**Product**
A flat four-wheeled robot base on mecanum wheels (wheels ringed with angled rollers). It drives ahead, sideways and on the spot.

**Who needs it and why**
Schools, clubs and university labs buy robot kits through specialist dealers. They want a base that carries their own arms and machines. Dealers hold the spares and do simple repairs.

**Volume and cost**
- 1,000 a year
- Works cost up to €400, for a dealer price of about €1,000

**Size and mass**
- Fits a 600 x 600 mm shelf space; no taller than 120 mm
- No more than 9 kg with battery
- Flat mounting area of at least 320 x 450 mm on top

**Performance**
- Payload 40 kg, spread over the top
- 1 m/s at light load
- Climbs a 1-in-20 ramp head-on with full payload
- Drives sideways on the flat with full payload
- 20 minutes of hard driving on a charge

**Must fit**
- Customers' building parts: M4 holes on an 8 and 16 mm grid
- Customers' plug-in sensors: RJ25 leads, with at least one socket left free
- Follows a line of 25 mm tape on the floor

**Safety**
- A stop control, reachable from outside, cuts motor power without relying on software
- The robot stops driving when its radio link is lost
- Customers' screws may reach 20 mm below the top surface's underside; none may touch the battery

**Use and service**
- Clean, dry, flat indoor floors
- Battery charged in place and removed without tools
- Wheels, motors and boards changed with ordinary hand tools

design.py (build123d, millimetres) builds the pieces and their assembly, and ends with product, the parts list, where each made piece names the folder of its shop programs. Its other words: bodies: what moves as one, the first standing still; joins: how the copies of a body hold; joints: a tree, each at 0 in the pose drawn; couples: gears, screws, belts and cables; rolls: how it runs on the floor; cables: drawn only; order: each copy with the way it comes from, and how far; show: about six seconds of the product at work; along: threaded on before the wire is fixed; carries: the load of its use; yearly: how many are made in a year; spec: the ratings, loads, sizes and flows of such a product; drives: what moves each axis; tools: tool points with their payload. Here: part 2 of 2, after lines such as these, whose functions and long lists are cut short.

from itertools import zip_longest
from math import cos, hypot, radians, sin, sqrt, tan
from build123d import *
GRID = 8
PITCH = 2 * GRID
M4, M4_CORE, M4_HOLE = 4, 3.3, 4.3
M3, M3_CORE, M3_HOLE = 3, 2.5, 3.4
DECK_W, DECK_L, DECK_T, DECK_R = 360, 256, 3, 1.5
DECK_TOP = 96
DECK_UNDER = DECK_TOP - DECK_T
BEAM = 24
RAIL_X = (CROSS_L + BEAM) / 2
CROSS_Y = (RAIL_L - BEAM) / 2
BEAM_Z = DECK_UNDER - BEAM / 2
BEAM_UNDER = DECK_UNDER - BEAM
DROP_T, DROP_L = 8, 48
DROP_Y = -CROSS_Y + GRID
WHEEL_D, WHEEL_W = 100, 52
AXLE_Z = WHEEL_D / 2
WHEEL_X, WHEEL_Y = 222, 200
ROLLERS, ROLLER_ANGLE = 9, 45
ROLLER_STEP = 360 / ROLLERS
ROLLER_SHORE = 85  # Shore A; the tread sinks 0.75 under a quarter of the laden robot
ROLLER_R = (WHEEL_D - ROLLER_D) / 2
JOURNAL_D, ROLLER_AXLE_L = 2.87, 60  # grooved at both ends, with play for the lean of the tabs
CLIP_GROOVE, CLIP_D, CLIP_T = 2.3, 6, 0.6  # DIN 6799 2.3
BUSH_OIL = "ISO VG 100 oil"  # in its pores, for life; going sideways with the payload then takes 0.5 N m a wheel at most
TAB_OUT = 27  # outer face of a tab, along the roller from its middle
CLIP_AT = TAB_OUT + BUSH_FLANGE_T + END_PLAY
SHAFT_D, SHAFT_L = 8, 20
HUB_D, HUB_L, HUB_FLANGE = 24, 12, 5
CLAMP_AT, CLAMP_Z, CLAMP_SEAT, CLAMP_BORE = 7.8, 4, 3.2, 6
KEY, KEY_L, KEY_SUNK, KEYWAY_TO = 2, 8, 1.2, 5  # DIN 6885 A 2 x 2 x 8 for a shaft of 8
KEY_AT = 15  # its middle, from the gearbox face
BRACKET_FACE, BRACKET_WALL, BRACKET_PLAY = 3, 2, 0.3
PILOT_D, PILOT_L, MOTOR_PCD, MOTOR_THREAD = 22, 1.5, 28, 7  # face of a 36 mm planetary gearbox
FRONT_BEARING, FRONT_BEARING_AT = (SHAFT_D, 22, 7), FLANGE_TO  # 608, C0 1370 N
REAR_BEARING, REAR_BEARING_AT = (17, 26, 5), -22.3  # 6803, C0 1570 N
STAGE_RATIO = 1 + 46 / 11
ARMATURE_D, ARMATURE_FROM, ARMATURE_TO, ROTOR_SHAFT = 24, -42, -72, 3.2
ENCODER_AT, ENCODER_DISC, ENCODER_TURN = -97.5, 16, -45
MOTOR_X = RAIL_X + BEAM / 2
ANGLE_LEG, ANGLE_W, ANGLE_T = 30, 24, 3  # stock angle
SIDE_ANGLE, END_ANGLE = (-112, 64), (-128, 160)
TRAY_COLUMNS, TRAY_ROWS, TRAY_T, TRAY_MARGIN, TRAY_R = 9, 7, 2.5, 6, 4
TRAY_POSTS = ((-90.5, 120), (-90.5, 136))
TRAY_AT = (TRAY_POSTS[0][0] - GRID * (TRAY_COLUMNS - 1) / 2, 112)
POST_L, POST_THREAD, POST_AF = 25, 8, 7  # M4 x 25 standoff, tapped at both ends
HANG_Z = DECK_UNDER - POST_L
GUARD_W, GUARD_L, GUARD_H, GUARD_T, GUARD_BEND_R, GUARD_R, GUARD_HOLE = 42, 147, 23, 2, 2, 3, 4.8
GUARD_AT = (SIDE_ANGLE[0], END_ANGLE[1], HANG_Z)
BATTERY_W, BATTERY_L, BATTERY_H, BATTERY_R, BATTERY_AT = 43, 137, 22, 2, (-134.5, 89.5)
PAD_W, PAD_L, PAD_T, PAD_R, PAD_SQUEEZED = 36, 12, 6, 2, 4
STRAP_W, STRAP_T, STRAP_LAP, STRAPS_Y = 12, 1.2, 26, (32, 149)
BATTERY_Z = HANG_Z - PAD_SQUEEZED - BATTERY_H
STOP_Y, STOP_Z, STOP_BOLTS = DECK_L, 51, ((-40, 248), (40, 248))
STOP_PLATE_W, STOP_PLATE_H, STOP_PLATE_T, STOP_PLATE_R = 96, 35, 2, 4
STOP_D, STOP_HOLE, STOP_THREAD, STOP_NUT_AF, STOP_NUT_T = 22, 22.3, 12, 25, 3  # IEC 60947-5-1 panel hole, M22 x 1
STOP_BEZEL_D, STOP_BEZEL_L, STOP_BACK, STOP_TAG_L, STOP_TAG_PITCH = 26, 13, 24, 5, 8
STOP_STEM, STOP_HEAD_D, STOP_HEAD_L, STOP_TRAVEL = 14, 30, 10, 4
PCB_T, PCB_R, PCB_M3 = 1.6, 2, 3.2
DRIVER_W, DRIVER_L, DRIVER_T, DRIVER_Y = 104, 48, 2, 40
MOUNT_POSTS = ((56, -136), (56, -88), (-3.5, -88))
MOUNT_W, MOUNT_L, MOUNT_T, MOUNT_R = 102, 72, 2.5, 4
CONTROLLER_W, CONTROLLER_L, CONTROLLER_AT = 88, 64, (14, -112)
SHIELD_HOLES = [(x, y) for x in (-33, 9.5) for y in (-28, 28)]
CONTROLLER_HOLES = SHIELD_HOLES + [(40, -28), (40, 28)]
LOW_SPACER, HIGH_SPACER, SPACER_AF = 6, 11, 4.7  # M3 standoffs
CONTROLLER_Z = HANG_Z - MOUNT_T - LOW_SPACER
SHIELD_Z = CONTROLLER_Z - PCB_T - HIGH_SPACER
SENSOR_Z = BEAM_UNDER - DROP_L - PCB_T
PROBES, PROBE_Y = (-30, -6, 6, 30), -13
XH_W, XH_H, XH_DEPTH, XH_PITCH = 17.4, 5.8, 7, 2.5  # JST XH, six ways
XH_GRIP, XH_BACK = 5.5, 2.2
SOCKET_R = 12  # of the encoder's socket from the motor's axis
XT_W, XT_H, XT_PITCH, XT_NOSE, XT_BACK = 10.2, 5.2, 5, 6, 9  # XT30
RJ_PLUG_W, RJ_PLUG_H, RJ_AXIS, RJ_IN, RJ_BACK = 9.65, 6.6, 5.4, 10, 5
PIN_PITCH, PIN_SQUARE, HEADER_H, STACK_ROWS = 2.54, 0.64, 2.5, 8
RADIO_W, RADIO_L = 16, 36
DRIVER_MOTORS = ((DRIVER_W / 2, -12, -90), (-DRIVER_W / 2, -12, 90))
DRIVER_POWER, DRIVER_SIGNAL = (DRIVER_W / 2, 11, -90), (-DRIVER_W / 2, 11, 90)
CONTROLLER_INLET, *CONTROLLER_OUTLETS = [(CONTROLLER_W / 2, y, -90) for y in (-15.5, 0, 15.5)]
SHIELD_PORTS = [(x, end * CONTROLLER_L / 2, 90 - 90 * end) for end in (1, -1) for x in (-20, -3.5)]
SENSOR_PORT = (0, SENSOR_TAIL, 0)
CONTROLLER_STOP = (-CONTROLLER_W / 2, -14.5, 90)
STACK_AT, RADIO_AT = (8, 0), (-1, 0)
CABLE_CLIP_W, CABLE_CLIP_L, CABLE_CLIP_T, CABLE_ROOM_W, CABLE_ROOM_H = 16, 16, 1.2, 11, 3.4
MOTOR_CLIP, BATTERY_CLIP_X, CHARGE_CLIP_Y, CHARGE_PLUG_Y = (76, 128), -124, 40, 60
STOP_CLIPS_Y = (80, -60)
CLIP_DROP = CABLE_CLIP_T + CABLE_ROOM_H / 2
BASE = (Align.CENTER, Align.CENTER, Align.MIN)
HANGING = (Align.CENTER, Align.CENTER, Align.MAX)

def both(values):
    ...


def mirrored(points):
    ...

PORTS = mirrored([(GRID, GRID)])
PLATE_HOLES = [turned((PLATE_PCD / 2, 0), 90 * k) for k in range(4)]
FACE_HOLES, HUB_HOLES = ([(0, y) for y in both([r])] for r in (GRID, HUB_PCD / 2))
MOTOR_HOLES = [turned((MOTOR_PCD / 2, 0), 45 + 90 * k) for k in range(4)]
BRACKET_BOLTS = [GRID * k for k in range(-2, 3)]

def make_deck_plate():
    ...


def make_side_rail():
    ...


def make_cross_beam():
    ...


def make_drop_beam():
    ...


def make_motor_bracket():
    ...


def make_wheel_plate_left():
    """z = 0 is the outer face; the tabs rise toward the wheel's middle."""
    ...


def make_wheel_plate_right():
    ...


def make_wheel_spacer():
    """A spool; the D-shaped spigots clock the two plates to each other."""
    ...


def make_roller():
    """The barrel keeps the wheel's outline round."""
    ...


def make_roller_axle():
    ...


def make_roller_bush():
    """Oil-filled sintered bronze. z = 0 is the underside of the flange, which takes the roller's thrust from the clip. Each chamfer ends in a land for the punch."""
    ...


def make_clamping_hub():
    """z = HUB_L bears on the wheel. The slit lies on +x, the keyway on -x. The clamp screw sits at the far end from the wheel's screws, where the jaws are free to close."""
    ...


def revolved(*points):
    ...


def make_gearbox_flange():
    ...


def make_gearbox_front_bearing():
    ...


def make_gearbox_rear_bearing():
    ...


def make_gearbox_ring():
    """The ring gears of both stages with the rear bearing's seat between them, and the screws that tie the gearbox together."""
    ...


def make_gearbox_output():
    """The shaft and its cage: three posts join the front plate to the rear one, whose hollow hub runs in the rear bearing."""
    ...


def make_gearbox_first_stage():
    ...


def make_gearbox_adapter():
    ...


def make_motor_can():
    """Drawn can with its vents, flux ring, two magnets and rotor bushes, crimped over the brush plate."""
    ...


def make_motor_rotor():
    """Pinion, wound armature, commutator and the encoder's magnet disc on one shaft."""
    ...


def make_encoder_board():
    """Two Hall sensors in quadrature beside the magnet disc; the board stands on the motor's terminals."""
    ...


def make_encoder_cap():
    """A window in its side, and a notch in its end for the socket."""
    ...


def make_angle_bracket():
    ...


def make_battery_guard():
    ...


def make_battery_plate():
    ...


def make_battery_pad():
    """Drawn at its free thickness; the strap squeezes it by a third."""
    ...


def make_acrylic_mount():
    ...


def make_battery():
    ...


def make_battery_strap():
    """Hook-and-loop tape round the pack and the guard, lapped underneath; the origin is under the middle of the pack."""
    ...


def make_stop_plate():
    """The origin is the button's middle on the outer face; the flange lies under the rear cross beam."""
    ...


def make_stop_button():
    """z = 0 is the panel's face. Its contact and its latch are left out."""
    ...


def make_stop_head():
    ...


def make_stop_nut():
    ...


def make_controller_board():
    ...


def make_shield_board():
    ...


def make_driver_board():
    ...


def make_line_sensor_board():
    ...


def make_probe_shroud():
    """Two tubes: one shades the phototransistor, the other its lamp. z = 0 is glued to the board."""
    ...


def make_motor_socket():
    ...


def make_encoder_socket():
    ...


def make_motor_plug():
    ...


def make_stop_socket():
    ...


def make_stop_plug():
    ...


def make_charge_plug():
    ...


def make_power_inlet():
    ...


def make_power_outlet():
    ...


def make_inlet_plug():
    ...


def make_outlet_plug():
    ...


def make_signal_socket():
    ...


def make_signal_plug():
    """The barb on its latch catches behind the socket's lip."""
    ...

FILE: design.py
def make_stacking_socket():
    with BuildPart() as socket:
        Box(2 * PIN_PITCH, STACK_ROWS * PIN_PITCH, HIGH_SPACER - HEADER_H, align=BASE)
        with Locations((0, 0, 1.5)), GridLocations(PIN_PITCH, PIN_PITCH, 2, STACK_ROWS):
            Box(PIN_SQUARE, PIN_SQUARE, HIGH_SPACER, align=BASE, mode=Mode.SUBTRACT)
    return socket.part


def make_stacking_header():
    with BuildPart() as header:
        Box(2 * PIN_PITCH, STACK_ROWS * PIN_PITCH, HEADER_H, align=HANGING)
        with GridLocations(PIN_PITCH, PIN_PITCH, 2, STACK_ROWS):
            Box(PIN_SQUARE, PIN_SQUARE, HEADER_H + 6, align=HANGING)
    return header.part


def make_radio_module():
    """It stands on a four-pin header; its aerial is at the far end."""
    with BuildPart() as radio:
        Box(PIN_PITCH, 4 * PIN_PITCH, HEADER_H, align=BASE)
        with Locations((2 - RADIO_L / 2, 0, HEADER_H)):
            Box(RADIO_L, RADIO_W, PCB_T, align=BASE)
            with Locations((1, 0, PCB_T)):
                Box(RADIO_L / 2, RADIO_W - 3, 2, align=BASE)
    return radio.part


# ======================================================================== standard parts
def hexagon(across_flats):
    with BuildSketch() as section:
        RegularPolygon(across_flats / 2, 6, major_radius=False)
    return section.sketch


def button_screw(d, length):
    """ISO 7380."""
    head, height, key = {M3: (5.7, 1.65, 2), M4: (7.6, 2.2, 2.5)}[d]
    with BuildPart() as screw:
        with BuildSketch(Plane.XZ):
            with BuildLine():
                Polyline((0.2 * head, height), (0, height), (0, -length), (0.38 * d, -length), (d / 2, 0.12 * d - length), (d / 2, 0), (head / 2, 0), (head / 2, 0.15 * height))
                RadiusArc((head / 2, 0.15 * height), (0.2 * head, height), -0.6 * head)
            make_face()
        revolve(axis=Axis.Z)
        with BuildSketch(Plane.XY.offset(height)):
            add(hexagon(key))
        extrude(amount=-0.6 * height, mode=Mode.SUBTRACT)
    return screw.part


def make_clamp_screw():
    """ISO 4762 M3 x 10."""
    with BuildPart() as screw:
        add(revolved((0, -10), (1.15, -10), (1.5, -9.65), (1.5, 0), (2.75, 0), (2.75, 2.7), (2.5, 3), (0, 3)))
        with BuildSketch(Plane.XY.offset(3)):
            add(hexagon(2.5))
        extrude(amount=-1.6, mode=Mode.SUBTRACT)
    return screw.part


def make_motor_screw():
    """ISO 10642 M3 x 8."""
    with BuildPart() as screw:
        add(revolved((0, -8), (1.2, -8), (1.5, -7.7), (1.5, -1.86), (3.36, 0), (0, 0)))
        extrude(hexagon(2), amount=-1.3, mode=Mode.SUBTRACT)
    return screw.part


def sunk_screw(length):
    """ISO 10642 M4; its length includes the head."""
    with BuildPart() as screw:
        add(revolved((0, -length), (1.52, -length), (2, 0.48 - length), (2, -2.48), (4.48, 0), (0, 0)))
        extrude(hexagon(2.5), amount=-1.5, mode=Mode.SUBTRACT)
    return screw.part


def nut(d, across_flats, height, collar):
    """ISO 10511."""
    with BuildPart() as body:
        extrude(hexagon(across_flats), amount=height)
        Cylinder(0.47 * across_flats, height + collar, align=BASE)
        fillet(body.edges().group_by(Axis.Z)[-1], 0.5)
        Hole(d / 2)
    return body.part


def standoff(d, across_flats, length, stud, bore):
    """Brass hexagon standoff: tapped at z = 0, with a stud or a second tapped hole at z = -length."""
    with BuildPart() as post:
        extrude(hexagon(across_flats), amount=-length)
        if stud:
            Cylinder(d / 2, length + stud, align=HANGING)
        with Locations(*[(0, 0, z) for z in ((0,) if stud else (0, -length))]):
            Hole(d / 2, bore)
    return post.part


def make_cable_clip():
    """z = 0 is the adhesive face; the wires run along y and slide in from +x."""
    with BuildPart() as clip:
        Box(CABLE_CLIP_W, CABLE_CLIP_L, CABLE_CLIP_T, align=BASE)
        with BuildSketch(Plane.XZ):
            Rectangle(CABLE_ROOM_W + 2 * CABLE_CLIP_T, CABLE_ROOM_H + 2 * CABLE_CLIP_T, align=(Align.CENTER, Align.MIN))
            with Locations((0, CABLE_CLIP_T)):
                Rectangle(CABLE_ROOM_W, CABLE_ROOM_H, align=(Align.CENTER, Align.MIN), mode=Mode.SUBTRACT)
                Rectangle(CABLE_CLIP_W, CABLE_CLIP_T, align=Align.MIN, mode=Mode.SUBTRACT)
        extrude(amount=CABLE_CLIP_L / 4, both=True)
    return clip.part


def make_roller_clip():
    """DIN 6799 2.3, open toward +x."""
    with BuildPart() as clip:
        with BuildSketch():
            Circle(CLIP_D / 2)
            Circle(CLIP_GROOVE / 2, mode=Mode.SUBTRACT)
            Polygon((0, 0.97), (0.8, 0.97), (3.5, 1.6), (3.5, -1.6), (0.8, -0.97), (0, -0.97), align=None, mode=Mode.SUBTRACT)
        extrude(amount=CLIP_T)
    return clip.part


def make_key():
    """x = 0 lies on the floor of its seat."""
    with BuildPart() as key:
        with BuildSketch(Plane.YZ):
            SlotOverall(KEY_L, KEY, rotation=90)
        extrude(amount=-KEY)
    return key.part


# ======================================================================== places
FLIP = Rot(180, 0, 0)
# name, side, end, hand of the wheel, and how far roller 0 has turned from the top toward the rear
CORNERS = [("front left", 1, -1, 1, -15), ("front right", -1, -1, -1, 50), ("rear left", 1, 1, -1, 0), ("rear right", -1, 1, 1, -108)]


def facing(side, x, y, z, clock=0):
    """z points outboard; x points up, turned toward the rear by clock."""
    return Location(Plane((side * x, y, z), (0, sin(radians(clock)), cos(radians(clock))), (side, 0, 0)))


wheels = [facing(side, WHEEL_X, end * WHEEL_Y, AXLE_Z, clock) for _, side, end, _, clock in CORNERS]
shafts = [facing(side, MOTOR_X, end * WHEEL_Y, AXLE_Z, clock) for _, side, end, _, clock in CORNERS]
motors = [facing(side, MOTOR_X, end * WHEEL_Y, AXLE_Z, 90 + 90 * side) * Rot(0, 0, 45 + 45 * end) for _, side, end, _, _ in CORNERS]
brackets = [Location((side * MOTOR_X, end * WHEEL_Y, AXLE_Z), (0, 0, 90 - 90 * side)) for _, side, end, _, _ in CORNERS]
hubs = [w * Pos(0, 0, -WHEEL_W / 2 - HUB_L) for w in wheels]
plates = [[w * turn * Pos(0, 0, -WHEEL_W / 2) for turn in (Rot(), FLIP)] for w in wheels]
rollers = [w * Rot(0, 0, k * ROLLER_STEP) * Pos(ROLLER_R, 0, 0) * Rot(-c[3] * ROLLER_ANGLE, 0, 0) for w, c in zip(wheels, CORNERS) for k in range(ROLLERS)]
roller_ends = [r * turn for r in rollers for turn in (Rot(), FLIP)]
plate_screws = [p * Pos(x, y) * FLIP for pair in plates for p in pair for x, y in PLATE_HOLES]
hub_screws = [h * Pos(x, y, HUB_L - HUB_FLANGE) * FLIP for h in hubs for x, y in HUB_HOLES]
clamp_screws = [h * Pos(CLAMP_AT, CLAMP_SEAT, CLAMP_Z) * Rot(-90, 0, 0) for h in hubs]
motor_screws = [m * Pos(x, y, BRACKET_FACE) for m in motors for x, y in MOTOR_HOLES]
frame_screws = [facing(side, MOTOR_X, beam + y, BEAM_Z + z) for side in (1, -1) for beam in (-CROSS_Y, 0, CROSS_Y) for y, z in PORTS]
bracket_screws = [facing(side, MOTOR_X + BRACKET_FACE, end * WHEEL_Y + y, BEAM_Z - GRID) for _, side, end, _, _ in CORNERS for y in BRACKET_BOLTS[::2]]
bracket_nuts = [s * Pos(0, 0, -(BRACKET_FACE + BEAM + BRACKET_PLAY + BRACKET_WALL)) * FLIP * Rot(0, 0, 90) for s in bracket_screws]
DECK_BOLTS = [(x, DROP_Y) for x in both((104, 120))] + mirrored([(40, GRID), (56, GRID)]) + [(x, -DROP_Y) for x in both((120, 136))]
DROP_BOLTS = [(x, DROP_Y) for x in (-GRID, GRID)]
angles = [Pos(*SIDE_ANGLE, DECK_UNDER) * FLIP, Pos(*END_ANGLE, DECK_UNDER) * Rot(0, 0, 90) * FLIP]
ANGLE_BOLTS = [tuple((a * Pos(3 * GRID, y)).position)[:2] for a in angles for y in (-GRID, GRID)]
guard_screws = [a * Pos(ANGLE_T, y, GRID) * Rot(0, 90, 0) for a in angles for y in (-GRID, GRID)]
stop = Location(Plane((0, STOP_Y, STOP_Z), (-1, 0, 0), (0, 1, 0)))
charge_plug = Pos(-RAIL_X, CHARGE_PLUG_Y, BEAM_UNDER) * FLIP
drivers = [Pos(0, -DRIVER_Y, HANG_Z) * Rot(0, 180, 0), Pos(0, DRIVER_Y, HANG_Z) * FLIP]
DRIVER_POSTS = [(x, end * (DRIVER_Y - PITCH)) for end in (-1, 1) for x in (-GRID, GRID)]
POSTS = [(*p, DRIVER_T) for p in DRIVER_POSTS] + [(*p, MOUNT_T) for p in MOUNT_POSTS] + [(*p, TRAY_T) for p in TRAY_POSTS]
mount, controller, shield = (Pos(*CONTROLLER_AT, z) * Rot(0, 180, 0) for z in (HANG_Z, CONTROLLER_Z, SHIELD_Z))
sensor = Pos(0, DROP_Y, SENSOR_Z)
mount_screws = [mount * Pos(x, y) * FLIP for x, y in CONTROLLER_HOLES]
cable_clips = [Pos(-side * MOTOR_CLIP[0], end * MOTOR_CLIP[1], DECK_UNDER) * FLIP for _, side, end, _, _ in CORNERS]
cable_clips += [Pos(BATTERY_CLIP_X, 0, BEAM_UNDER) * FLIP, Pos(0, 0, BEAM_UNDER) * Rot(0, 0, 90) * FLIP, Pos(-RAIL_X, CHARGE_CLIP_Y, BEAM_UNDER) * FLIP]
cable_clips += [Pos(RAIL_X, y, BEAM_UNDER) * FLIP for y in STOP_CLIPS_Y]
post_screws = [Pos(x, y, HANG_Z - t) * FLIP for x, y, t in POSTS]
shield_screws = [shield * Pos(x, y, PCB_T) for x, y in SHIELD_HOLES]


def on(board, x, y, heading=0, thickness=PCB_T):
    return board * Pos(x, y, thickness) * Rot(0, 0, heading)


encoder_sockets = [m * Rot(0, 0, ENCODER_TURN) * Location(Plane((SOCKET_R + XH_H / 2, 0, ENCODER_AT - PCB_T - XH_DEPTH), (0, 1, 0), (-1, 0, 0))) for m in motors]
motor_sockets = [on(d, *at, DRIVER_T) for d, pair in zip(drivers, (DRIVER_MOTORS, DRIVER_MOTORS[::-1])) for at in pair]
inlets = [on(d, *DRIVER_POWER, DRIVER_T) for d in drivers] + [on(controller, *CONTROLLER_INLET)]
outlets = [on(controller, *at) for at in CONTROLLER_OUTLETS]
ports = [on(d, *DRIVER_SIGNAL, DRIVER_T) for d in drivers] + [on(sensor, *SENSOR_PORT)] + [on(shield, *at) for at in SHIELD_PORTS]
stop_socket = on(controller, *CONTROLLER_STOP)
plugged_ports = ports[:5] + ports[6:]  # one port of the shield is spare

if __name__ == "__main__":
    deck_plate, side_rail, cross_beam, motor_bracket = make_deck_plate(), make_side_rail(), make_cross_beam(), make_motor_bracket()
    plate_left, plate_right, spacer, hub = make_wheel_plate_left(), make_wheel_plate_right(), make_wheel_spacer(), make_clamping_hub()
    roller, roller_axle, bush, clip, key = make_roller(), make_roller_axle(), make_roller_bush(), make_roller_clip(), make_key()
    flange, ring, output = make_gearbox_flange(), make_gearbox_ring(), make_gearbox_output()
    front_bearing, rear_bearing = make_gearbox_front_bearing(), make_gearbox_rear_bearing()
    stage, adapter, can, rotor = make_gearbox_first_stage(), make_gearbox_adapter(), make_motor_can(), make_motor_rotor()
    encoder_board, encoder_cap = make_encoder_board(), make_encoder_cap()
    angle_bracket, driver_board, shroud = make_angle_bracket(), make_driver_board(), make_probe_shroud()
    pad, strap = make_battery_pad(), make_battery_strap()
    m4x35, m4x14, m4x8, m3x12, m3x6 = (button_screw(*size) for size in ((M4, 35), (M4, 14), (M4, 8), (M3, 12), (M3, 6)))
    clamp_screw, motor_screw = make_clamp_screw(), make_motor_screw()
    sunk35, sunk12, sunk8 = (sunk_screw(length) for length in (35, 12, 8))
    lock_nut, board_nut = nut(M4, 7, 3.2, 1.8), nut(M3, 5.5, 2.4, 1.6)
    post, cable_clip = standoff(M4, POST_AF, POST_L, 0, POST_THREAD), make_cable_clip()
    low_spacer, high_spacer = standoff(M3, SPACER_AF, LOW_SPACER, 6, 4.5), standoff(M3, SPACER_AF, HIGH_SPACER, 0, HIGH_SPACER / 2)
    motor_socket, encoder_socket, motor_plug = make_motor_socket(), make_encoder_socket(), make_motor_plug()
    power_inlet, power_outlet, inlet_plug, outlet_plug = make_power_inlet(), make_power_outlet(), make_inlet_plug(), make_outlet_plug()
    signal_socket, signal_plug = make_signal_socket(), make_signal_plug()

    assembly = Compound(children=[
        *[Location((0, end * DECK_L / 2, DECK_UNDER)) * deck_plate for end in (-1, 1)],  # Deck plate
        *[Pos(side * RAIL_X, 0, BEAM_Z) * Rot(0, 90, 90) * side_rail for side in (1, -1)],  # Side rail
        *[Location((0, y, BEAM_Z)) * cross_beam for y in (-CROSS_Y, 0, CROSS_Y)],  # Cross beam
        *[place * m4x35 for place in frame_screws],  # Frame screw, thread lock
        *[Location((x, y, DECK_TOP)) * sunk35 for x, y in DECK_BOLTS],  # Deck screw
        *[Location((x, y, DECK_TOP)) * sunk35 for x, y in DROP_BOLTS],  # Drop screw, thread lock
        *[Pos(x, y, BEAM_UNDER) * FLIP * lock_nut for x, y in DECK_BOLTS],  # Deck lock nut
        *[place * motor_bracket for place in brackets],  # Motor bracket
        *[place * m4x35 for place in bracket_screws],  # Bracket screw
        *[place * lock_nut for place in bracket_nuts],  # Bracket lock nut
        *[place * flange for place in motors],  # Gearbox flange
        *[place * Pos(0, 0, FRONT_BEARING_AT) * front_bearing for place in motors],  # Gearbox front bearing
        *[place * Pos(0, 0, REAR_BEARING_AT) * rear_bearing for place in motors],  # Gearbox rear bearing
        *[place * ring for place in motors],  # Gearbox ring
        *[place * output for place in shafts],  # Gearbox output shaft
        *[place * stage for place in motors],  # Gearbox first stage
        *[place * adapter for place in motors],  # Gearbox adapter
        *[place * can for place in motors],  # Motor can
        *[place * rotor for place in motors],  # Motor rotor
        *[place * encoder_board for place in motors],  # Encoder board
        *[place * encoder_cap for place in motors],  # Encoder cap
        *[place * motor_screw for place in motor_screws],  # Motor screw, thread lock
        *[place * Pos(KEY_SUNK - SHAFT_D / 2, 0, KEY_AT) * key for place in shafts],  # Key
        *[place * hub for place in hubs],  # Clamping hub
        *[place * clamp_screw for place in clamp_screws],  # Clamp screw, thread lock
        *[place * m3x12 for place in hub_screws],  # Hub screw, thread lock
        *[place * spacer for place in wheels],  # Wheel spacer
        *[place * plate_right for place in plates[0] + plates[3]],  # Wheel plate right
        *[place * plate_left for place in plates[1] + plates[2]],  # Wheel plate left
        *[place * m4x8 for place in plate_screws],  # Plate screw, thread lock
        *[place * roller for place in rollers],  # Roller
        *[place * roller_axle for place in rollers],  # Roller axle
        *[place * Pos(0, 0, TAB_OUT) * bush for place in roller_ends],  # Roller bush
        *[place * Pos(0, 0, CLIP_AT) * Rot(0, 0, 180) * clip for place in roller_ends],  # Roller clip
        Location((0, DROP_Y, BEAM_UNDER - DROP_L)) * make_drop_beam(),  # Drop beam-1
        sensor * make_line_sensor_board(),  # Line sensor board-1
        *[sensor * Pos(x, PROBE_Y) * Rot(0, 180, 0) * shroud for x in PROBES],  # Probe shroud
        *[sensor * Pos(x, 0) * FLIP * m4x8 for x in (-GRID, GRID)],  # Sensor screw, thread lock
        *[Location((x, y, DECK_UNDER)) * post for x, y, _ in POSTS],  # Standoff
        *[Location((x, y, DECK_TOP)) * sunk8 for x, y, _ in POSTS],  # Sunk standoff screw, nylon patch
        *[place * m4x8 for place in post_screws],  # Standoff screw, nylon patch
        *[place * driver_board for place in drivers],  # Driver board
        mount * make_acrylic_mount(),  # Acrylic mount-1
        *[place * Pos(0, 0, -MOUNT_T) * low_spacer for place in mount_screws],  # Controller spacer
        controller * make_controller_board(),  # Controller board-1
        *[controller * Pos(x, y, PCB_T) * board_nut for x, y in CONTROLLER_HOLES[4:]],  # Controller nut
        *[shield * Pos(x, y) * high_spacer for x, y in SHIELD_HOLES],  # Shield spacer
        shield * make_shield_board(),  # Shield board-1
        *[place * m3x6 for place in mount_screws + shield_screws],  # Board screw, nylon patch
        *[place * angle_bracket for place in angles],  # Angle bracket
        *[Location((x, y, DECK_TOP)) * sunk12 for x, y in ANGLE_BOLTS],  # Angle screw
        *[Pos(x, y, DECK_UNDER - ANGLE_T) * FLIP * lock_nut for x, y in ANGLE_BOLTS],  # Angle lock nut
        Location(GUARD_AT) * make_battery_guard(),  # Battery guard-1
        *[place * m4x14 for place in guard_screws],  # Guard screw
        *[place * Pos(0, 0, -ANGLE_T - GUARD_T) * FLIP * lock_nut for place in guard_screws],  # Guard lock nut
        Location((*BATTERY_AT, BATTERY_Z)) * make_battery(),  # Battery-1
        charge_plug * make_charge_plug(),  # Charge plug-1
        *[Location((BATTERY_AT[0], y, BATTERY_Z)) * strap for y in STRAPS_Y],  # Battery strap
        Location((*TRAY_AT, HANG_Z - TRAY_T)) * make_battery_plate(),  # Battery plate-1
        *[Location((BATTERY_AT[0], y, HANG_Z - PAD_T)) * pad for y in STRAPS_Y],  # Battery pad
        stop * make_stop_plate(),  # Stop plate-1
        stop * make_stop_button(),  # Stop button-1
        stop * make_stop_head(),  # Stop head-1
        stop * Pos(0, 0, -STOP_PLATE_T) * make_stop_nut(),  # Stop nut-1
        *[Location((x, y, DECK_TOP)) * sunk35 for x, y in STOP_BOLTS],  # Stop plate screw
        *[Pos(x, y, BEAM_UNDER - STOP_PLATE_T) * FLIP * lock_nut for x, y in STOP_BOLTS],  # Stop plate lock nut
        stop_socket * make_stop_socket(),  # Stop socket-1
        stop_socket * make_stop_plug(),  # Stop plug-1
        on(controller, *STACK_AT) * make_stacking_socket(),  # Stacking socket-1
        shield * Pos(*STACK_AT) * make_stacking_header(),  # Stacking header-1
        on(shield, *RADIO_AT) * make_radio_module(),  # Radio module-1
        *[place * encoder_socket for place in encoder_sockets],  # Encoder socket
        *[place * motor_socket for place in motor_sockets],  # Motor socket
        *[place * motor_plug for place in encoder_sockets + motor_sockets],  # Motor plug
        *[place * power_inlet for place in inlets],  # Power inlet
        *[place * inlet_plug for place in inlets],  # Inlet plug
        *[place * power_outlet for place in outlets],  # Power outlet
        *[place * outlet_plug for place in outlets],  # Outlet plug
        *[place * signal_socket for place in ports],  # Signal socket
        *[place * signal_plug for place in plugged_ports],  # Signal plug
        *[place * cable_clip for place in cable_clips],  # Cable clip
    ])


# ======================================================================== product
def copies(piece, count, group=0):
    """Names of one group of a piece's copies."""
    return [f"{piece}-{group * count + k + 1}" for k in range(count)]


def way(place, direction=(0, 0, 1)):
    return [round(v, 6) for v in (place * Pos(direction)).position - place.position]


def spot(place, point=(0, 0, 0)):
    return [round(v, 3) for v in (place * Pos(point)).position]


def put(names, direction, travel):
    return {"put": [names] if isinstance(names, str) else names, "from": list(direction), "travel": travel}


UP, DOWN = (0, 0, 1), (0, 0, -1)
BLUE = "#0a8fba anodised aluminium"
GEARMOTOR = ("36 mm DC gear motor 12 V 2.5 A 178 rpm 0.69 N m, 27:1 planetary gearbox with its 42CrMo4 output between 608 and 6803 bearings for 15 N m of tilting moment, "
             "suppression capacitors, Hall encoder")
BATTERY = "lithium polymer pack 3S 11.1 V 4 Ah 25C with 30 A protection circuit and its thermistor, and a JST XH 4-pin balance and charge lead"
STOP_BUTTON = "22 mm push-pull stop button, red mushroom head, latching, one NC contact 24 V 3 A"
MOTOR_PARTS = ("Gearbox flange", "Gearbox front bearing", "Gearbox rear bearing", "Gearbox ring", "Gearbox output shaft", "Gearbox first stage", "Gearbox adapter",
               "Motor can", "Motor rotor", "Encoder board", "Encoder socket", "Encoder cap")
PLATE_NAMES = [copies("Wheel plate right", 2, 0), copies("Wheel plate left", 2, 0), copies("Wheel plate left", 2, 1), copies("Wheel plate right", 2, 1)]
bodies = {"frame": ["Deck plate-1"], "stop head": ["Stop head-1"]}
joints = [{"name": "stop", "type": "slide", "on": "frame", "moves": "stop head", "at": spot(stop), "axis": [0, -1, 0], "range": [0, STOP_TRAVEL], "holds_by": ["Stop head-1", "Stop button-1"]}]
joins, couples, drives = [], [], []
roller_steps, wheel_steps, drive_steps, fit_steps = [], [], [], []

for i, (corner, side, *_) in enumerate(CORNERS):
    n, wheel, out = i + 1, f"{corner} wheel", (side, 0, 0)
    bodies[wheel] = [f"{piece}-{n}" for piece in ("Wheel spacer", "Clamping hub", "Clamp screw, thread lock", "Key", "Gearbox output shaft")]
    bodies[wheel] += PLATE_NAMES[i] + copies("Plate screw, thread lock", 8, i) + copies("Hub screw, thread lock", 2, i) + copies("Roller bush", 2 * ROLLERS, i)
    bodies[f"{corner} first stage"], bodies[f"{corner} rotor"] = [f"Gearbox first stage-{n}"], [f"Motor rotor-{n}"]
    for name, place in ((wheel, wheels[i]), (f"{corner} first stage", motors[i]), (f"{corner} rotor", motors[i] * Pos(0, 0, ARMATURE_FROM))):
        joints.append({"name": name, "type": "hinge", "on": "frame", "moves": name, "at": spot(place), "axis": [1, 0, 0]})
    couples.append({"follows": f"{corner} first stage", "drive": wheel, "ratio": STAGE_RATIO, "between": [f"Gearbox first stage-{n}", f"Gearbox output shaft-{n}"], "unit": True})
    couples.append({"follows": f"{corner} rotor", "drive": f"{corner} first stage", "ratio": STAGE_RATIO, "between": [f"Motor rotor-{n}", f"Gearbox first stage-{n}"], "unit": True})
    # Rated at 12 V and 178 rpm; the peak is what the driver's 3 A limit gives, and the speed is 1 m/s at light load.
    drives.append({"joint": wheel, "by": [f"Motor can-{n}", f"Gearbox output shaft-{n}"], "rated": 0.69, "peak": 0.85, "speed": 1146, "brake": False})
    joins.append([f"Clamping hub-{n}", f"Gearbox output shaft-{n}", "clamp"])

    steps = [{"put": [f"Wheel spacer-{n}"]}]
    for k, sign in enumerate((-side, side)):
        steps += [put(PLATE_NAMES[i][k], (sign, 0, 0), 20), put(copies("Plate screw, thread lock", 4, 2 * i + k), (sign, 0, 0), 12)]
    for r in range(i * ROLLERS, (i + 1) * ROLLERS):
        name, place = f"{corner} roller {r % ROLLERS + 1}", rollers[r]
        bodies[name] = [f"Roller axle-{r + 1}", f"Roller-{r + 1}"] + copies("Roller clip", 2, r)
        joints.append({"name": name, "type": "hinge", "on": wheel, "moves": name, "at": spot(place), "axis": way(place)})
        joins.append([f"Roller-{r + 1}", f"Roller axle-{r + 1}", "overmould"])
        roller_steps.append({"group": name, "steps": [{"put": [f"Roller axle-{r + 1}"]}, put(f"Roller-{r + 1}", way(place), ROLLER_AXLE_L)]})
        steps.append(put(f"@{name}", way(place, (1, 0, 0)), 25))
        steps += [put(f"Roller bush-{e + 1}", way(roller_ends[e]), 8) for e in (2 * r, 2 * r + 1)]
        joins += [[f"Roller bush-{2 * r + e + 1}", PLATE_NAMES[i][1 - e], "press"] for e in (0, 1)]
        steps.append(put(copies("Roller clip", 2, r), way(place, (1, 0, 0)), 10))
    steps += [put(f"Clamping hub-{n}", (-side, 0, 0), 15), put(copies("Hub screw, thread lock", 2, i), (-side, 0, 0), 22)]
    wheel_steps.append({"group": wheel, "steps": steps})

    gearmotor = [f"{piece}-{n}" for piece in MOTOR_PARTS]
    drive_steps += [
        put(f"Motor bracket-{n}", DOWN, 40), put(copies("Bracket screw", 3, i), out, 40), put(copies("Bracket lock nut", 3, i), (-side, 0, 0), 12),
        put(gearmotor, (-side, 0, 0), 55), put(copies("Motor screw, thread lock", 4, i), out, 12),
    ]
    fit_steps += [put(f"Key-{n}", way(shafts[i], (-1, 0, 0)), 8), put(f"@{wheel}", out, 25), put(f"Clamp screw, thread lock-{n}", way(clamp_screws[i]), 18)]

joins += [[shroud, "Line sensor board-1", "glue"] for shroud in copies("Probe shroud", len(PROBES))]
joins += [[pad, "Battery guard-1", "glue"] for pad in copies("Battery pad", len(STRAPS_Y))]
joins += [[strap, held, "tie"] for strap in copies("Battery strap", len(STRAPS_Y)) for held in ("Battery guard-1", "Battery-1")]
joins += [[clip, host, "glue"] for clip, host in zip(copies("Cable clip", len(cable_clips)), ["Deck plate-1"] * 2 + ["Deck plate-2"] * 2 + ["Cross beam-2"] * 2 + ["Side rail-2"] + ["Side rail-1"] * 2)]

SOLDERED = {
    "Driver board-1": ["Power inlet-1", "Signal socket-1", "Motor socket-1", "Motor socket-2"],
    "Driver board-2": ["Power inlet-2", "Signal socket-2", "Motor socket-3", "Motor socket-4"],
    "Controller board-1": ["Power inlet-3", "Power outlet-1", "Power outlet-2", "Stacking socket-1", "Stop socket-1"],
    "Shield board-1": copies("Signal socket", 7)[3:] + ["Radio module-1", "Stacking header-1"],
    "Line sensor board-1": ["Signal socket-3"],
}
PLUGGED = [
    *zip(copies("Motor plug", 8), copies("Encoder socket", 4) + copies("Motor socket", 4), encoder_sockets + motor_sockets),
    *zip(copies("Inlet plug", 3), copies("Power inlet", 3), inlets),
    *zip(copies("Outlet plug", 2), copies("Power outlet", 2), outlets),
    *zip(copies("Signal plug", 6), [f"Signal socket-{ports.index(p) + 1}" for p in plugged_ports], plugged_ports),
    ("Stop plug-1", "Stop socket-1", stop_socket),
]
joins += [[part, board, "solder"] for board, parts in SOLDERED.items() for part in parts]
joins += [[plug, socket, "snap" if plug.startswith("Signal") else "press"] for plug, socket, _ in PLUGGED]


def board_group(name, board, below, above=()):
    return {"group": name, "steps": [{"put": [board]}] + [put(parts, side, 10) for parts, side in ((below, DOWN), (above, UP)) if parts]}

# Screws that cross a hollow beam are tightened to 500 N (0.4 N m above what the lock takes), which keeps the beam's centre under 0.6 of yield; their locks keep them so.
# Standoff and board screws have a dry nylon patch, because thread lock would craze the acrylic.
order = roller_steps + wheel_steps + [
    board_group("front driver", "Driver board-1", SOLDERED["Driver board-1"]),
    board_group("rear driver", "Driver board-2", SOLDERED["Driver board-2"]),
    board_group("controller", "Controller board-1", SOLDERED["Controller board-1"]),
    board_group("shield", "Shield board-1", SOLDERED["Shield board-1"][:-1], ["Stacking header-1"]),
    board_group("line sensor", "Line sensor board-1", copies("Probe shroud", len(PROBES)), SOLDERED["Line sensor board-1"]),
    {"group": "mount", "steps": [{"put": ["Acrylic mount-1"]}, put(copies("Controller spacer", 6), DOWN, 10), put(copies("Board screw, nylon patch", 6), UP, 10)]},
    {"group": "cradle", "steps": [{"put": ["Battery guard-1"]}, put(copies("Battery pad", len(STRAPS_Y)), DOWN, 10), *[
        step for k, out in enumerate(((1, 0, 0), (0, 1, 0))) for step in (
            put(f"Angle bracket-{k + 1}", out, 10), put(copies("Guard screw", 2, k), out, 40), put(copies("Guard lock nut", 2, k), [-v for v in out], 14))]]},
    {"group": "stop", "steps": [{"put": ["Stop plate-1"]}, put(["Stop button-1", "Stop head-1"], (0, 1, 0), 35), put("Stop nut-1", (0, -1, 0), 30)]},
    {"put": ["Side rail-1"]},
    put(copies("Cross beam", 3), (-1, 0, 0), 20), put(copies("Frame screw, thread lock", 12, 0), (1, 0, 0), 40),
    put("Side rail-2", (-1, 0, 0), 20), put(copies("Frame screw, thread lock", 12, 1), (-1, 0, 0), 40),
    put("Deck plate-1", UP, 20), put("Deck plate-2", UP, 20), put("Drop beam-1", DOWN, 20),
    put(copies("Deck screw", len(DECK_BOLTS)) + copies("Drop screw, thread lock", len(DROP_BOLTS)), UP, 40), put(copies("Deck lock nut", len(DECK_BOLTS)), DOWN, 12),
    put("@cradle", DOWN, 35), put(copies("Angle screw", 4), UP, 18), put(copies("Angle lock nut", 4), DOWN, 35),
    put("@stop", DOWN, 30), put(copies("Stop plate screw", 2), UP, 40), put(copies("Stop plate lock nut", 2), DOWN, 12),
    put(copies("Standoff", len(POSTS)), DOWN, 35), put(copies("Sunk standoff screw, nylon patch", len(POSTS)), UP, 12),
    *drive_steps,
    put("@front driver", DOWN, 20), put("@rear driver", DOWN, 20), put("@mount", DOWN, 20), put(copies("Standoff screw, nylon patch", len(POSTS))[:-len(TRAY_POSTS)], DOWN, 20),
    put("@controller", DOWN, 20), put(copies("Controller nut", 2), DOWN, 15), put(copies("Shield spacer", 4), DOWN, 15),
    put("@shield", DOWN, 20), put(copies("Board screw, nylon patch", 10)[6:], DOWN, 20),
    put("@line sensor", DOWN, 20), put(copies("Sensor screw, thread lock", 2), DOWN, 15),
    *fit_steps,
    put("Battery plate-1", DOWN, 15), put(copies("Standoff screw, nylon patch", len(POSTS))[-len(TRAY_POSTS):], DOWN, 12),
    put(copies("Cable clip", len(cable_clips)), DOWN, 30),
    put(["Battery-1", "Charge plug-1"], DOWN, 20), {"put": copies("Battery strap", len(STRAPS_Y)), "in_place": "tied"},
    *[put(plug, way(place, (0, 1, 0)), 14) for plug, _, place in PLUGGED],
]


def level(heading):
    return Vector(0, 0, 1).cross(Vector(*heading)).normalized()


def lead(start, end, wires, *between, twist=()):
    """Wires side by side from one plug's back to another's; each point between is a place and a heading. twist turns their row at the first points."""
    (first, leaving, first_row), (last, entering, last_row) = start, end
    path = [(first, leaving, first_row), *[(p, h, level(h) * (wires[0][0] + 0.1)) for p, h in between], (last, [-v for v in entering], last_row)]
    cables = []
    for k, (d, colour) in enumerate(wires):
        through = []
        for (point, heading, row), angle in zip_longest(path, twist, fillvalue=0):
            across = row.rotate(Axis((0, 0, 0), heading), angle) * (k - (len(wires) - 1) / 2) * (1 if row.dot(level(heading)) > 0 else -1)
            through.append(["frame", [round(v, 2) for v in Vector(*point) + across], list(heading)])
        cables.append({"d": d, "finish": f"{colour} rubber", "through": through})
    return cables


def back(place, length, height, pitch):
    """Where the wires leave, their heading, and the step from one to the next."""
    return spot(place, (0, length, height)), way(place, (0, 1, 0)), Vector(*way(place, (1, 0, 0))) * pitch


def xh_back(place):
    return back(place, XH_BACK, XH_H / 2, XH_PITCH)


MOTOR_WIRES = [(1.5, colour) for colour in ("red", "white", "white", "white", "white", "red")]
MOTOR_LEAD_TWIST = (180, 65, 35)  # the right motors' sockets lie the other way up, so their leads turn over ahead of the clip
BATTERY_WIRES, POWER_WIRES, SIGNAL_WIRES = [(3.2, "black"), (3.2, "red")], [(2.4, "black"), (2.4, "red")], [(2.4, "black")]  # a flat RJ25 lead by its thickness
CHARGE_WIRES, STOP_WIRES = [(1.4, colour) for colour in ("red", "black", "black", "black")], [(1.4, "black")] * 2
pack_end = Pos(*BATTERY_AT, BATTERY_Z) * Rot(0, 0, 180)
BATTERY_TAIL, CHARGE_TAIL = (back(pack_end * Pos(BATTERY_AT[0] - x, 0), BATTERY_L / 2, BATTERY_H - 4, pitch)
                             for x, pitch in ((BATTERY_CLIP_X, XT_PITCH), (BATTERY_AT[0] - GRID, XH_PITCH)))


def motor_lead(i):
    """Each lead crosses to the far end of its driver, which takes up its 300 mm."""
    _, side, end, *_ = CORNERS[i]
    clip = ((-MOTOR_CLIP[0], MOTOR_CLIP[1], DECK_UNDER - CLIP_DROP), (0, -1, 0))
    low = [((10, 205, 47), (-1, -0.15, 0.4)), ((-54, 178, 76), (-1, -1, 0.7)), clip, ((-77, 76, 71), (0, -1, -0.5))]
    high = [((25, 207, 72), (-1, -0.05, 0.3)), ((-52, 188, 86), (-1, -0.8, 0.1)), clip, ((-79, 76, 71), (0, -1, -0.5))]
    route = [((side * x, end * y, z), (side * dx, end * dy, dz)) for (x, y, z), (dx, dy, dz) in (low if side > 0 else high)]
    twist = [end * angle for angle in MOTOR_LEAD_TWIST] if side < 0 else ()
    return lead(xh_back(encoder_sockets[i]), xh_back(motor_sockets[i]), MOTOR_WIRES, *route, twist=twist)


inlet_backs = [back(p, XT_BACK, XT_H / 2, XT_PITCH) for p in inlets]
outlet_backs = [back(p, XT_NOSE + XT_BACK, XT_H / 2, XT_PITCH) for p in outlets]
port_backs = [back(p, RJ_BACK, RJ_AXIS, 0) for p in ports]
stop_tags = back(stop * Rot(-90, 0, 0), STOP_BACK + STOP_TAG_L, 0, STOP_TAG_PITCH)


def made(folder, material, finish, **more):
    return {"folder": folder, "material": material, "finish": finish, **more}


def thread(male, d, start, end):
    return {"male": male, "d": d, "pitch": {M3: 0.5, M4: 0.7, STOP_D: 1}[d], "from": list(start), "to": list(end)}


def motor_part(finish, material, grams, **more):
    return {"bought": GEARMOTOR, "finish": finish, "material": material, "grams": grams, **more}


def post_part(d, length, stud, bore, grams):
    threads = [thread(False, d, (0, 0, 0), (0, 0, -bore)), thread(bool(stud), d, (0, 0, -length), (0, 0, -length - stud if stud else bore - length))]
    return {"bought": f"brass hexagon standoff M{d} x {length}" + f" + {stud}" * bool(stud), "finish": "brass", "material": "brass", "grams": grams, "threads": threads}


def fastener(standard):
    return {"bought": standard, "finish": "stainless steel"}


def electric(name, colour, grams):
    return {"bought": name, "finish": f"{colour} plastic", "material": "PA6", "grams": grams}


product = {
    "name": "Chassis",
    "yearly": 1000,
    "pieces": {
        "Deck plate": made("deck_plate", "aluminium 5052-H32", BLUE),
        "Side rail": made("side_rail", "aluminium 6061-T6", BLUE),
        "Cross beam": made("cross_beam", "aluminium 6061-T6", BLUE),
        "Drop beam": made("drop_beam", "aluminium 6061-T6", BLUE),
        "Motor bracket": made("motor_bracket", "aluminium 6061-T6", BLUE),
        "Angle bracket": made("angle_bracket", "aluminium 6061-T6", BLUE),
        "Battery plate": made("battery_plate", "aluminium 5052-H32", BLUE),
        "Battery guard": made("battery_guard", "aluminium 5052-H32", "#202022 anodised aluminium"),
        "Stop plate": made("stop_plate", "aluminium 5052-H32", BLUE),
        "Clamping hub": made("clamping_hub", "aluminium 6061-T6", BLUE),
        "Wheel spacer": made("wheel_spacer", "aluminium 6061-T6", "aluminium"),
        "Wheel plate left": made("wheel_plate_left", "steel DC01", "nickel"),
        "Wheel plate right": made("wheel_plate_right", "steel DC01", "nickel"),
        "Roller": made("roller", "rubber NR", "black rubber", shore_a=ROLLER_SHORE),
        "Roller axle": made("roller_axle", "cold-heading steel C10C", "nickel"),
        "Roller bush": made("roller_bush", "sintered bronze", "bronze", impregnated=BUSH_OIL),
        "Probe shroud": made("probe_shroud", "ABS", "black plastic"),
        "Acrylic mount": made("acrylic_mount", "acrylic", "clear"),
        "Battery pad": made("battery_pad", "foam", "black foam"),
        "Controller board": made("controller_board", "FR4", "black plastic"),
        "Shield board": made("shield_board", "FR4", "black plastic"),
        "Driver board": made("driver_board", "FR4", "black plastic"),
        "Line sensor board": made("line_sensor_board", "FR4", "black plastic"),
        "Gearbox flange": motor_part("aluminium", "zinc", 30, threads=[thread(False, M3, (x, y, 0), (x, y, -MOTOR_THREAD)) for x, y in MOTOR_HOLES]),
        "Gearbox front bearing": motor_part("steel", "steel", 12),
        "Gearbox rear bearing": motor_part("steel", "steel", 7.5),
        "Gearbox ring": motor_part("blackened steel", "steel", 54),
        "Gearbox output shaft": motor_part("steel", "steel", 30),
        "Gearbox first stage": motor_part("steel", "steel", 16),
        "Gearbox adapter": motor_part("aluminium", "zinc", 24),
        "Motor can": motor_part("zinc steel", "steel", 150),
        "Motor rotor": motor_part("copper", "steel", 90),
        "Encoder board": motor_part("green plastic", "FR4", 4),
        "Encoder cap": motor_part("black plastic", "ABS", 5),
        "Key": {"bought": "parallel key DIN 6885 A 2 x 2 x 8", "finish": "steel", "material": "steel", "grams": 0.25},
        "Battery": {"bought": BATTERY, "finish": "black plastic", "material": "PVC", "grams": 320},
        "Charge plug": electric(BATTERY, "white", 0.5),
        "Battery strap": {"bought": "hook-and-loop strap 12 x 200", "finish": "black fabric", "material": "fabric", "grams": 1.5},
        "Stop button": {**electric(STOP_BUTTON, "yellow", 18), "threads": [thread(True, STOP_D, (0, 0, 0), (0, 0, -STOP_THREAD))]},
        "Stop head": electric(STOP_BUTTON, "red", 7),
        "Stop nut": {**electric(STOP_BUTTON, "black", 1), "threads": [thread(False, STOP_D, (0, 0, 0), (0, 0, -STOP_NUT_T))]},
        "Stop socket": electric("JST XH 2-pin side-entry socket 3 A", "white", 0.4),
        "Stop plug": electric("JST XH 2-pin plug 3 A", "white", 0.2),
        "Standoff": post_part(M4, POST_L, 0, POST_THREAD, 7.5),
        "Controller spacer": post_part(M3, LOW_SPACER, 6, 4.5, 1),
        "Shield spacer": post_part(M3, HIGH_SPACER, 0, HIGH_SPACER / 2, 1.2),
        "Encoder socket": motor_part("white plastic", "PA6", 1),
        "Motor socket": electric("JST XH 6-pin side-entry socket 3 A", "white", 1),
        "Motor plug": electric("JST XH 6-pin plug 3 A", "white", 0.6),
        "Power inlet": electric("XT30PW-M connector 15 A", "yellow", 1.3),
        "Power outlet": electric("XT30PW-F connector 15 A", "yellow", 1.3),
        "Inlet plug": electric("XT30U-F plug 15 A", "yellow", 1.2),
        "Outlet plug": electric("XT30U-M plug 15 A", "yellow", 1.2),
        "Signal socket": electric("RJ25 6P6C socket", "black", 2),
        "Signal plug": electric("RJ25 6P6C plug", "light grey", 1),
        "Stacking socket": electric("2 x 8 pin socket 2.54 mm", "black", 1.2),
        "Stacking header": electric("2 x 8 pin header 2.54 mm", "black", 1),
        "Radio module": electric("Bluetooth serial module 5 V 40 mA", "blue", 3),
        "Cable clip": electric("self-adhesive cable clip 16 x 16", "black", 0.6),
        "Roller clip": fastener("DIN6799 2.3"),
        "Motor screw, thread lock": fastener("ISO10642 M3x8"),
        "Clamp screw, thread lock": fastener("ISO4762 M3x10"),
        "Hub screw, thread lock": fastener("ISO7380 M3x12"),
        "Board screw, nylon patch": fastener("ISO7380 M3x6"),
        "Controller nut": fastener("ISO10511 M3"),
        **{name: fastener("ISO7380 M4x35") for name in ("Frame screw, thread lock", "Bracket screw")},
        **{name: fastener("ISO10642 M4x35") for name in ("Deck screw", "Drop screw, thread lock", "Stop plate screw")},
        "Angle screw": fastener("ISO10642 M4x12"),
        "Sunk standoff screw, nylon patch": fastener("ISO10642 M4x8"),
        "Guard screw": fastener("ISO7380 M4x14"),
        **{name: fastener("ISO7380 M4x8") for name in ("Plate screw, thread lock", "Sensor screw, thread lock", "Standoff screw, nylon patch")},
        **{name: fastener("ISO10511 M4") for name in ("Deck lock nut", "Bracket lock nut", "Angle lock nut", "Guard lock nut", "Stop plate lock nut")},
    },
    "bodies": bodies,
    "joins": joins,
    "joints": joints,
    "couples": couples,
    "drives": drives,
    "rolls": {"along": [0, -1, 0], "wheels": [[f"{corner} wheel", *copies("Roller", ROLLERS, i)] for i, (corner, *_) in enumerate(CORNERS)]},
    "tools": [{"on": "Deck plate-1", "at": [0, 0, DECK_TOP], "payload_kg": 40}],
    "carries": [{"on": copies("Deck plate", 2), "newtons": 400}],
    # Rails: the pack gives 11.1 V (12.6 V full) and up to 30 A, through the battery lead to the controller's 15 A fuse and main transistors; the robot takes 12.5 A at most.
    #   Switched 12 V: one power lead to each driver, 6 A at most, behind the driver's 8 A fuse.
    #     A chopper holds each bridge to 3 A, the rating of the motor plugs, in driving, braking and reversing, whatever the processor does.
    #   5 V, 2 A: the controller's step-down converter, for itself, the shield, the radio and the line sensor.
    #   5 V, 0.1 A: a regulator on each driver, for its own logic and its two encoders.
    # Charging: a 2 A balance charger takes the pack's four-wire lead, whose plug lies under the right rail.
    # Each motor and its encoder: one six-wire lead from its driver, wired pin to pin (motor, ground, A, B, 5 V, motor).
    # Each driver and the line sensor: one RJ25 lead from the shield (SCL, SDA, ground, 5 V, address, run).
    # Stop: the button's closed contact, on a two-wire lead, keeps the main transistors on; pushing it, or a broken lead, cuts the supply.
    #   The gate drivers take their commands from the run line itself, and the controller drops it when the radio link is lost. There are no brakes.
    "cables": [
        *[wire for i in range(len(CORNERS)) for wire in motor_lead(i)],
        *lead(BATTERY_TAIL, inlet_backs[2], BATTERY_WIRES, ((BATTERY_CLIP_X, 0, BEAM_UNDER - CLIP_DROP), (0, -1, 0)),
              ((-99, -55, 60), (0.3, -1, -0.1)), ((-88, -108, 55), (0.5, -1, 0))),
        *lead(CHARGE_TAIL, xh_back(charge_plug), CHARGE_WIRES, ((-155.5, 5, 62), (-1, 0, 0.1)), ((-RAIL_X, 20, 65), (0, 1, 0.1)),
              ((-RAIL_X, CHARGE_CLIP_Y, BEAM_UNDER - CLIP_DROP), (0, 1, 0))),
        *lead(stop_tags, xh_back(stop_socket), STOP_WIRES, ((12, 203, 61), (1, -0.8, 0.1)), ((70, 166, 63), (1, -0.55, 0)), ((135, 132, 65), (1, -0.6, 0)),
              *[((RAIL_X, y, BEAM_UNDER - CLIP_DROP), (0, -1, 0)) for y in STOP_CLIPS_Y], ((120, -118, 60), (-1, -0.35, -0.1))),
        *lead(outlet_backs[1], inlet_backs[0], POWER_WIRES, ((-78, -80, 54), (-0.6, 1, 0)), ((-86, -46, 60), (0, 1, 0.2))),
        *lead(outlet_backs[0], inlet_backs[1], POWER_WIRES, ((-68, -88, 44), (0, 1, -0.1)), ((-50, -18, 51), (0.8, 1, 0.3)),
              ((0, 0, BEAM_UNDER - CLIP_DROP), (1, 0, 0)), ((55, -2, 56), (1, 0, 0)), ((84, 13, 60), (0, 1, 0.1))),
        *lead(port_backs[3], port_backs[0], SIGNAL_WIRES, ((55, -55, 42), (1, 0.3, 0.1)), ((80, -40, 52), (0, 1, 0.6))),
        *lead(port_backs[4], port_backs[1], SIGNAL_WIRES, ((-10, -35, 37), (-1, 1, 0)), ((-74, 10, 50), (-0.2, 1, 0.5))),
        *lead(port_backs[6], port_backs[2], SIGNAL_WIRES),
    ],
    "order": order,
    "show": [{"move": {"roll": 500}, "seconds": 2}, {"move": {"roll": -250}, "seconds": 2.6}, {"move": {"roll": 0}, "seconds": 1.4}],
    "spec": {"size": [539, 496, 100], "grams": 7700, "volts": 11.1, "watts": 120},
}
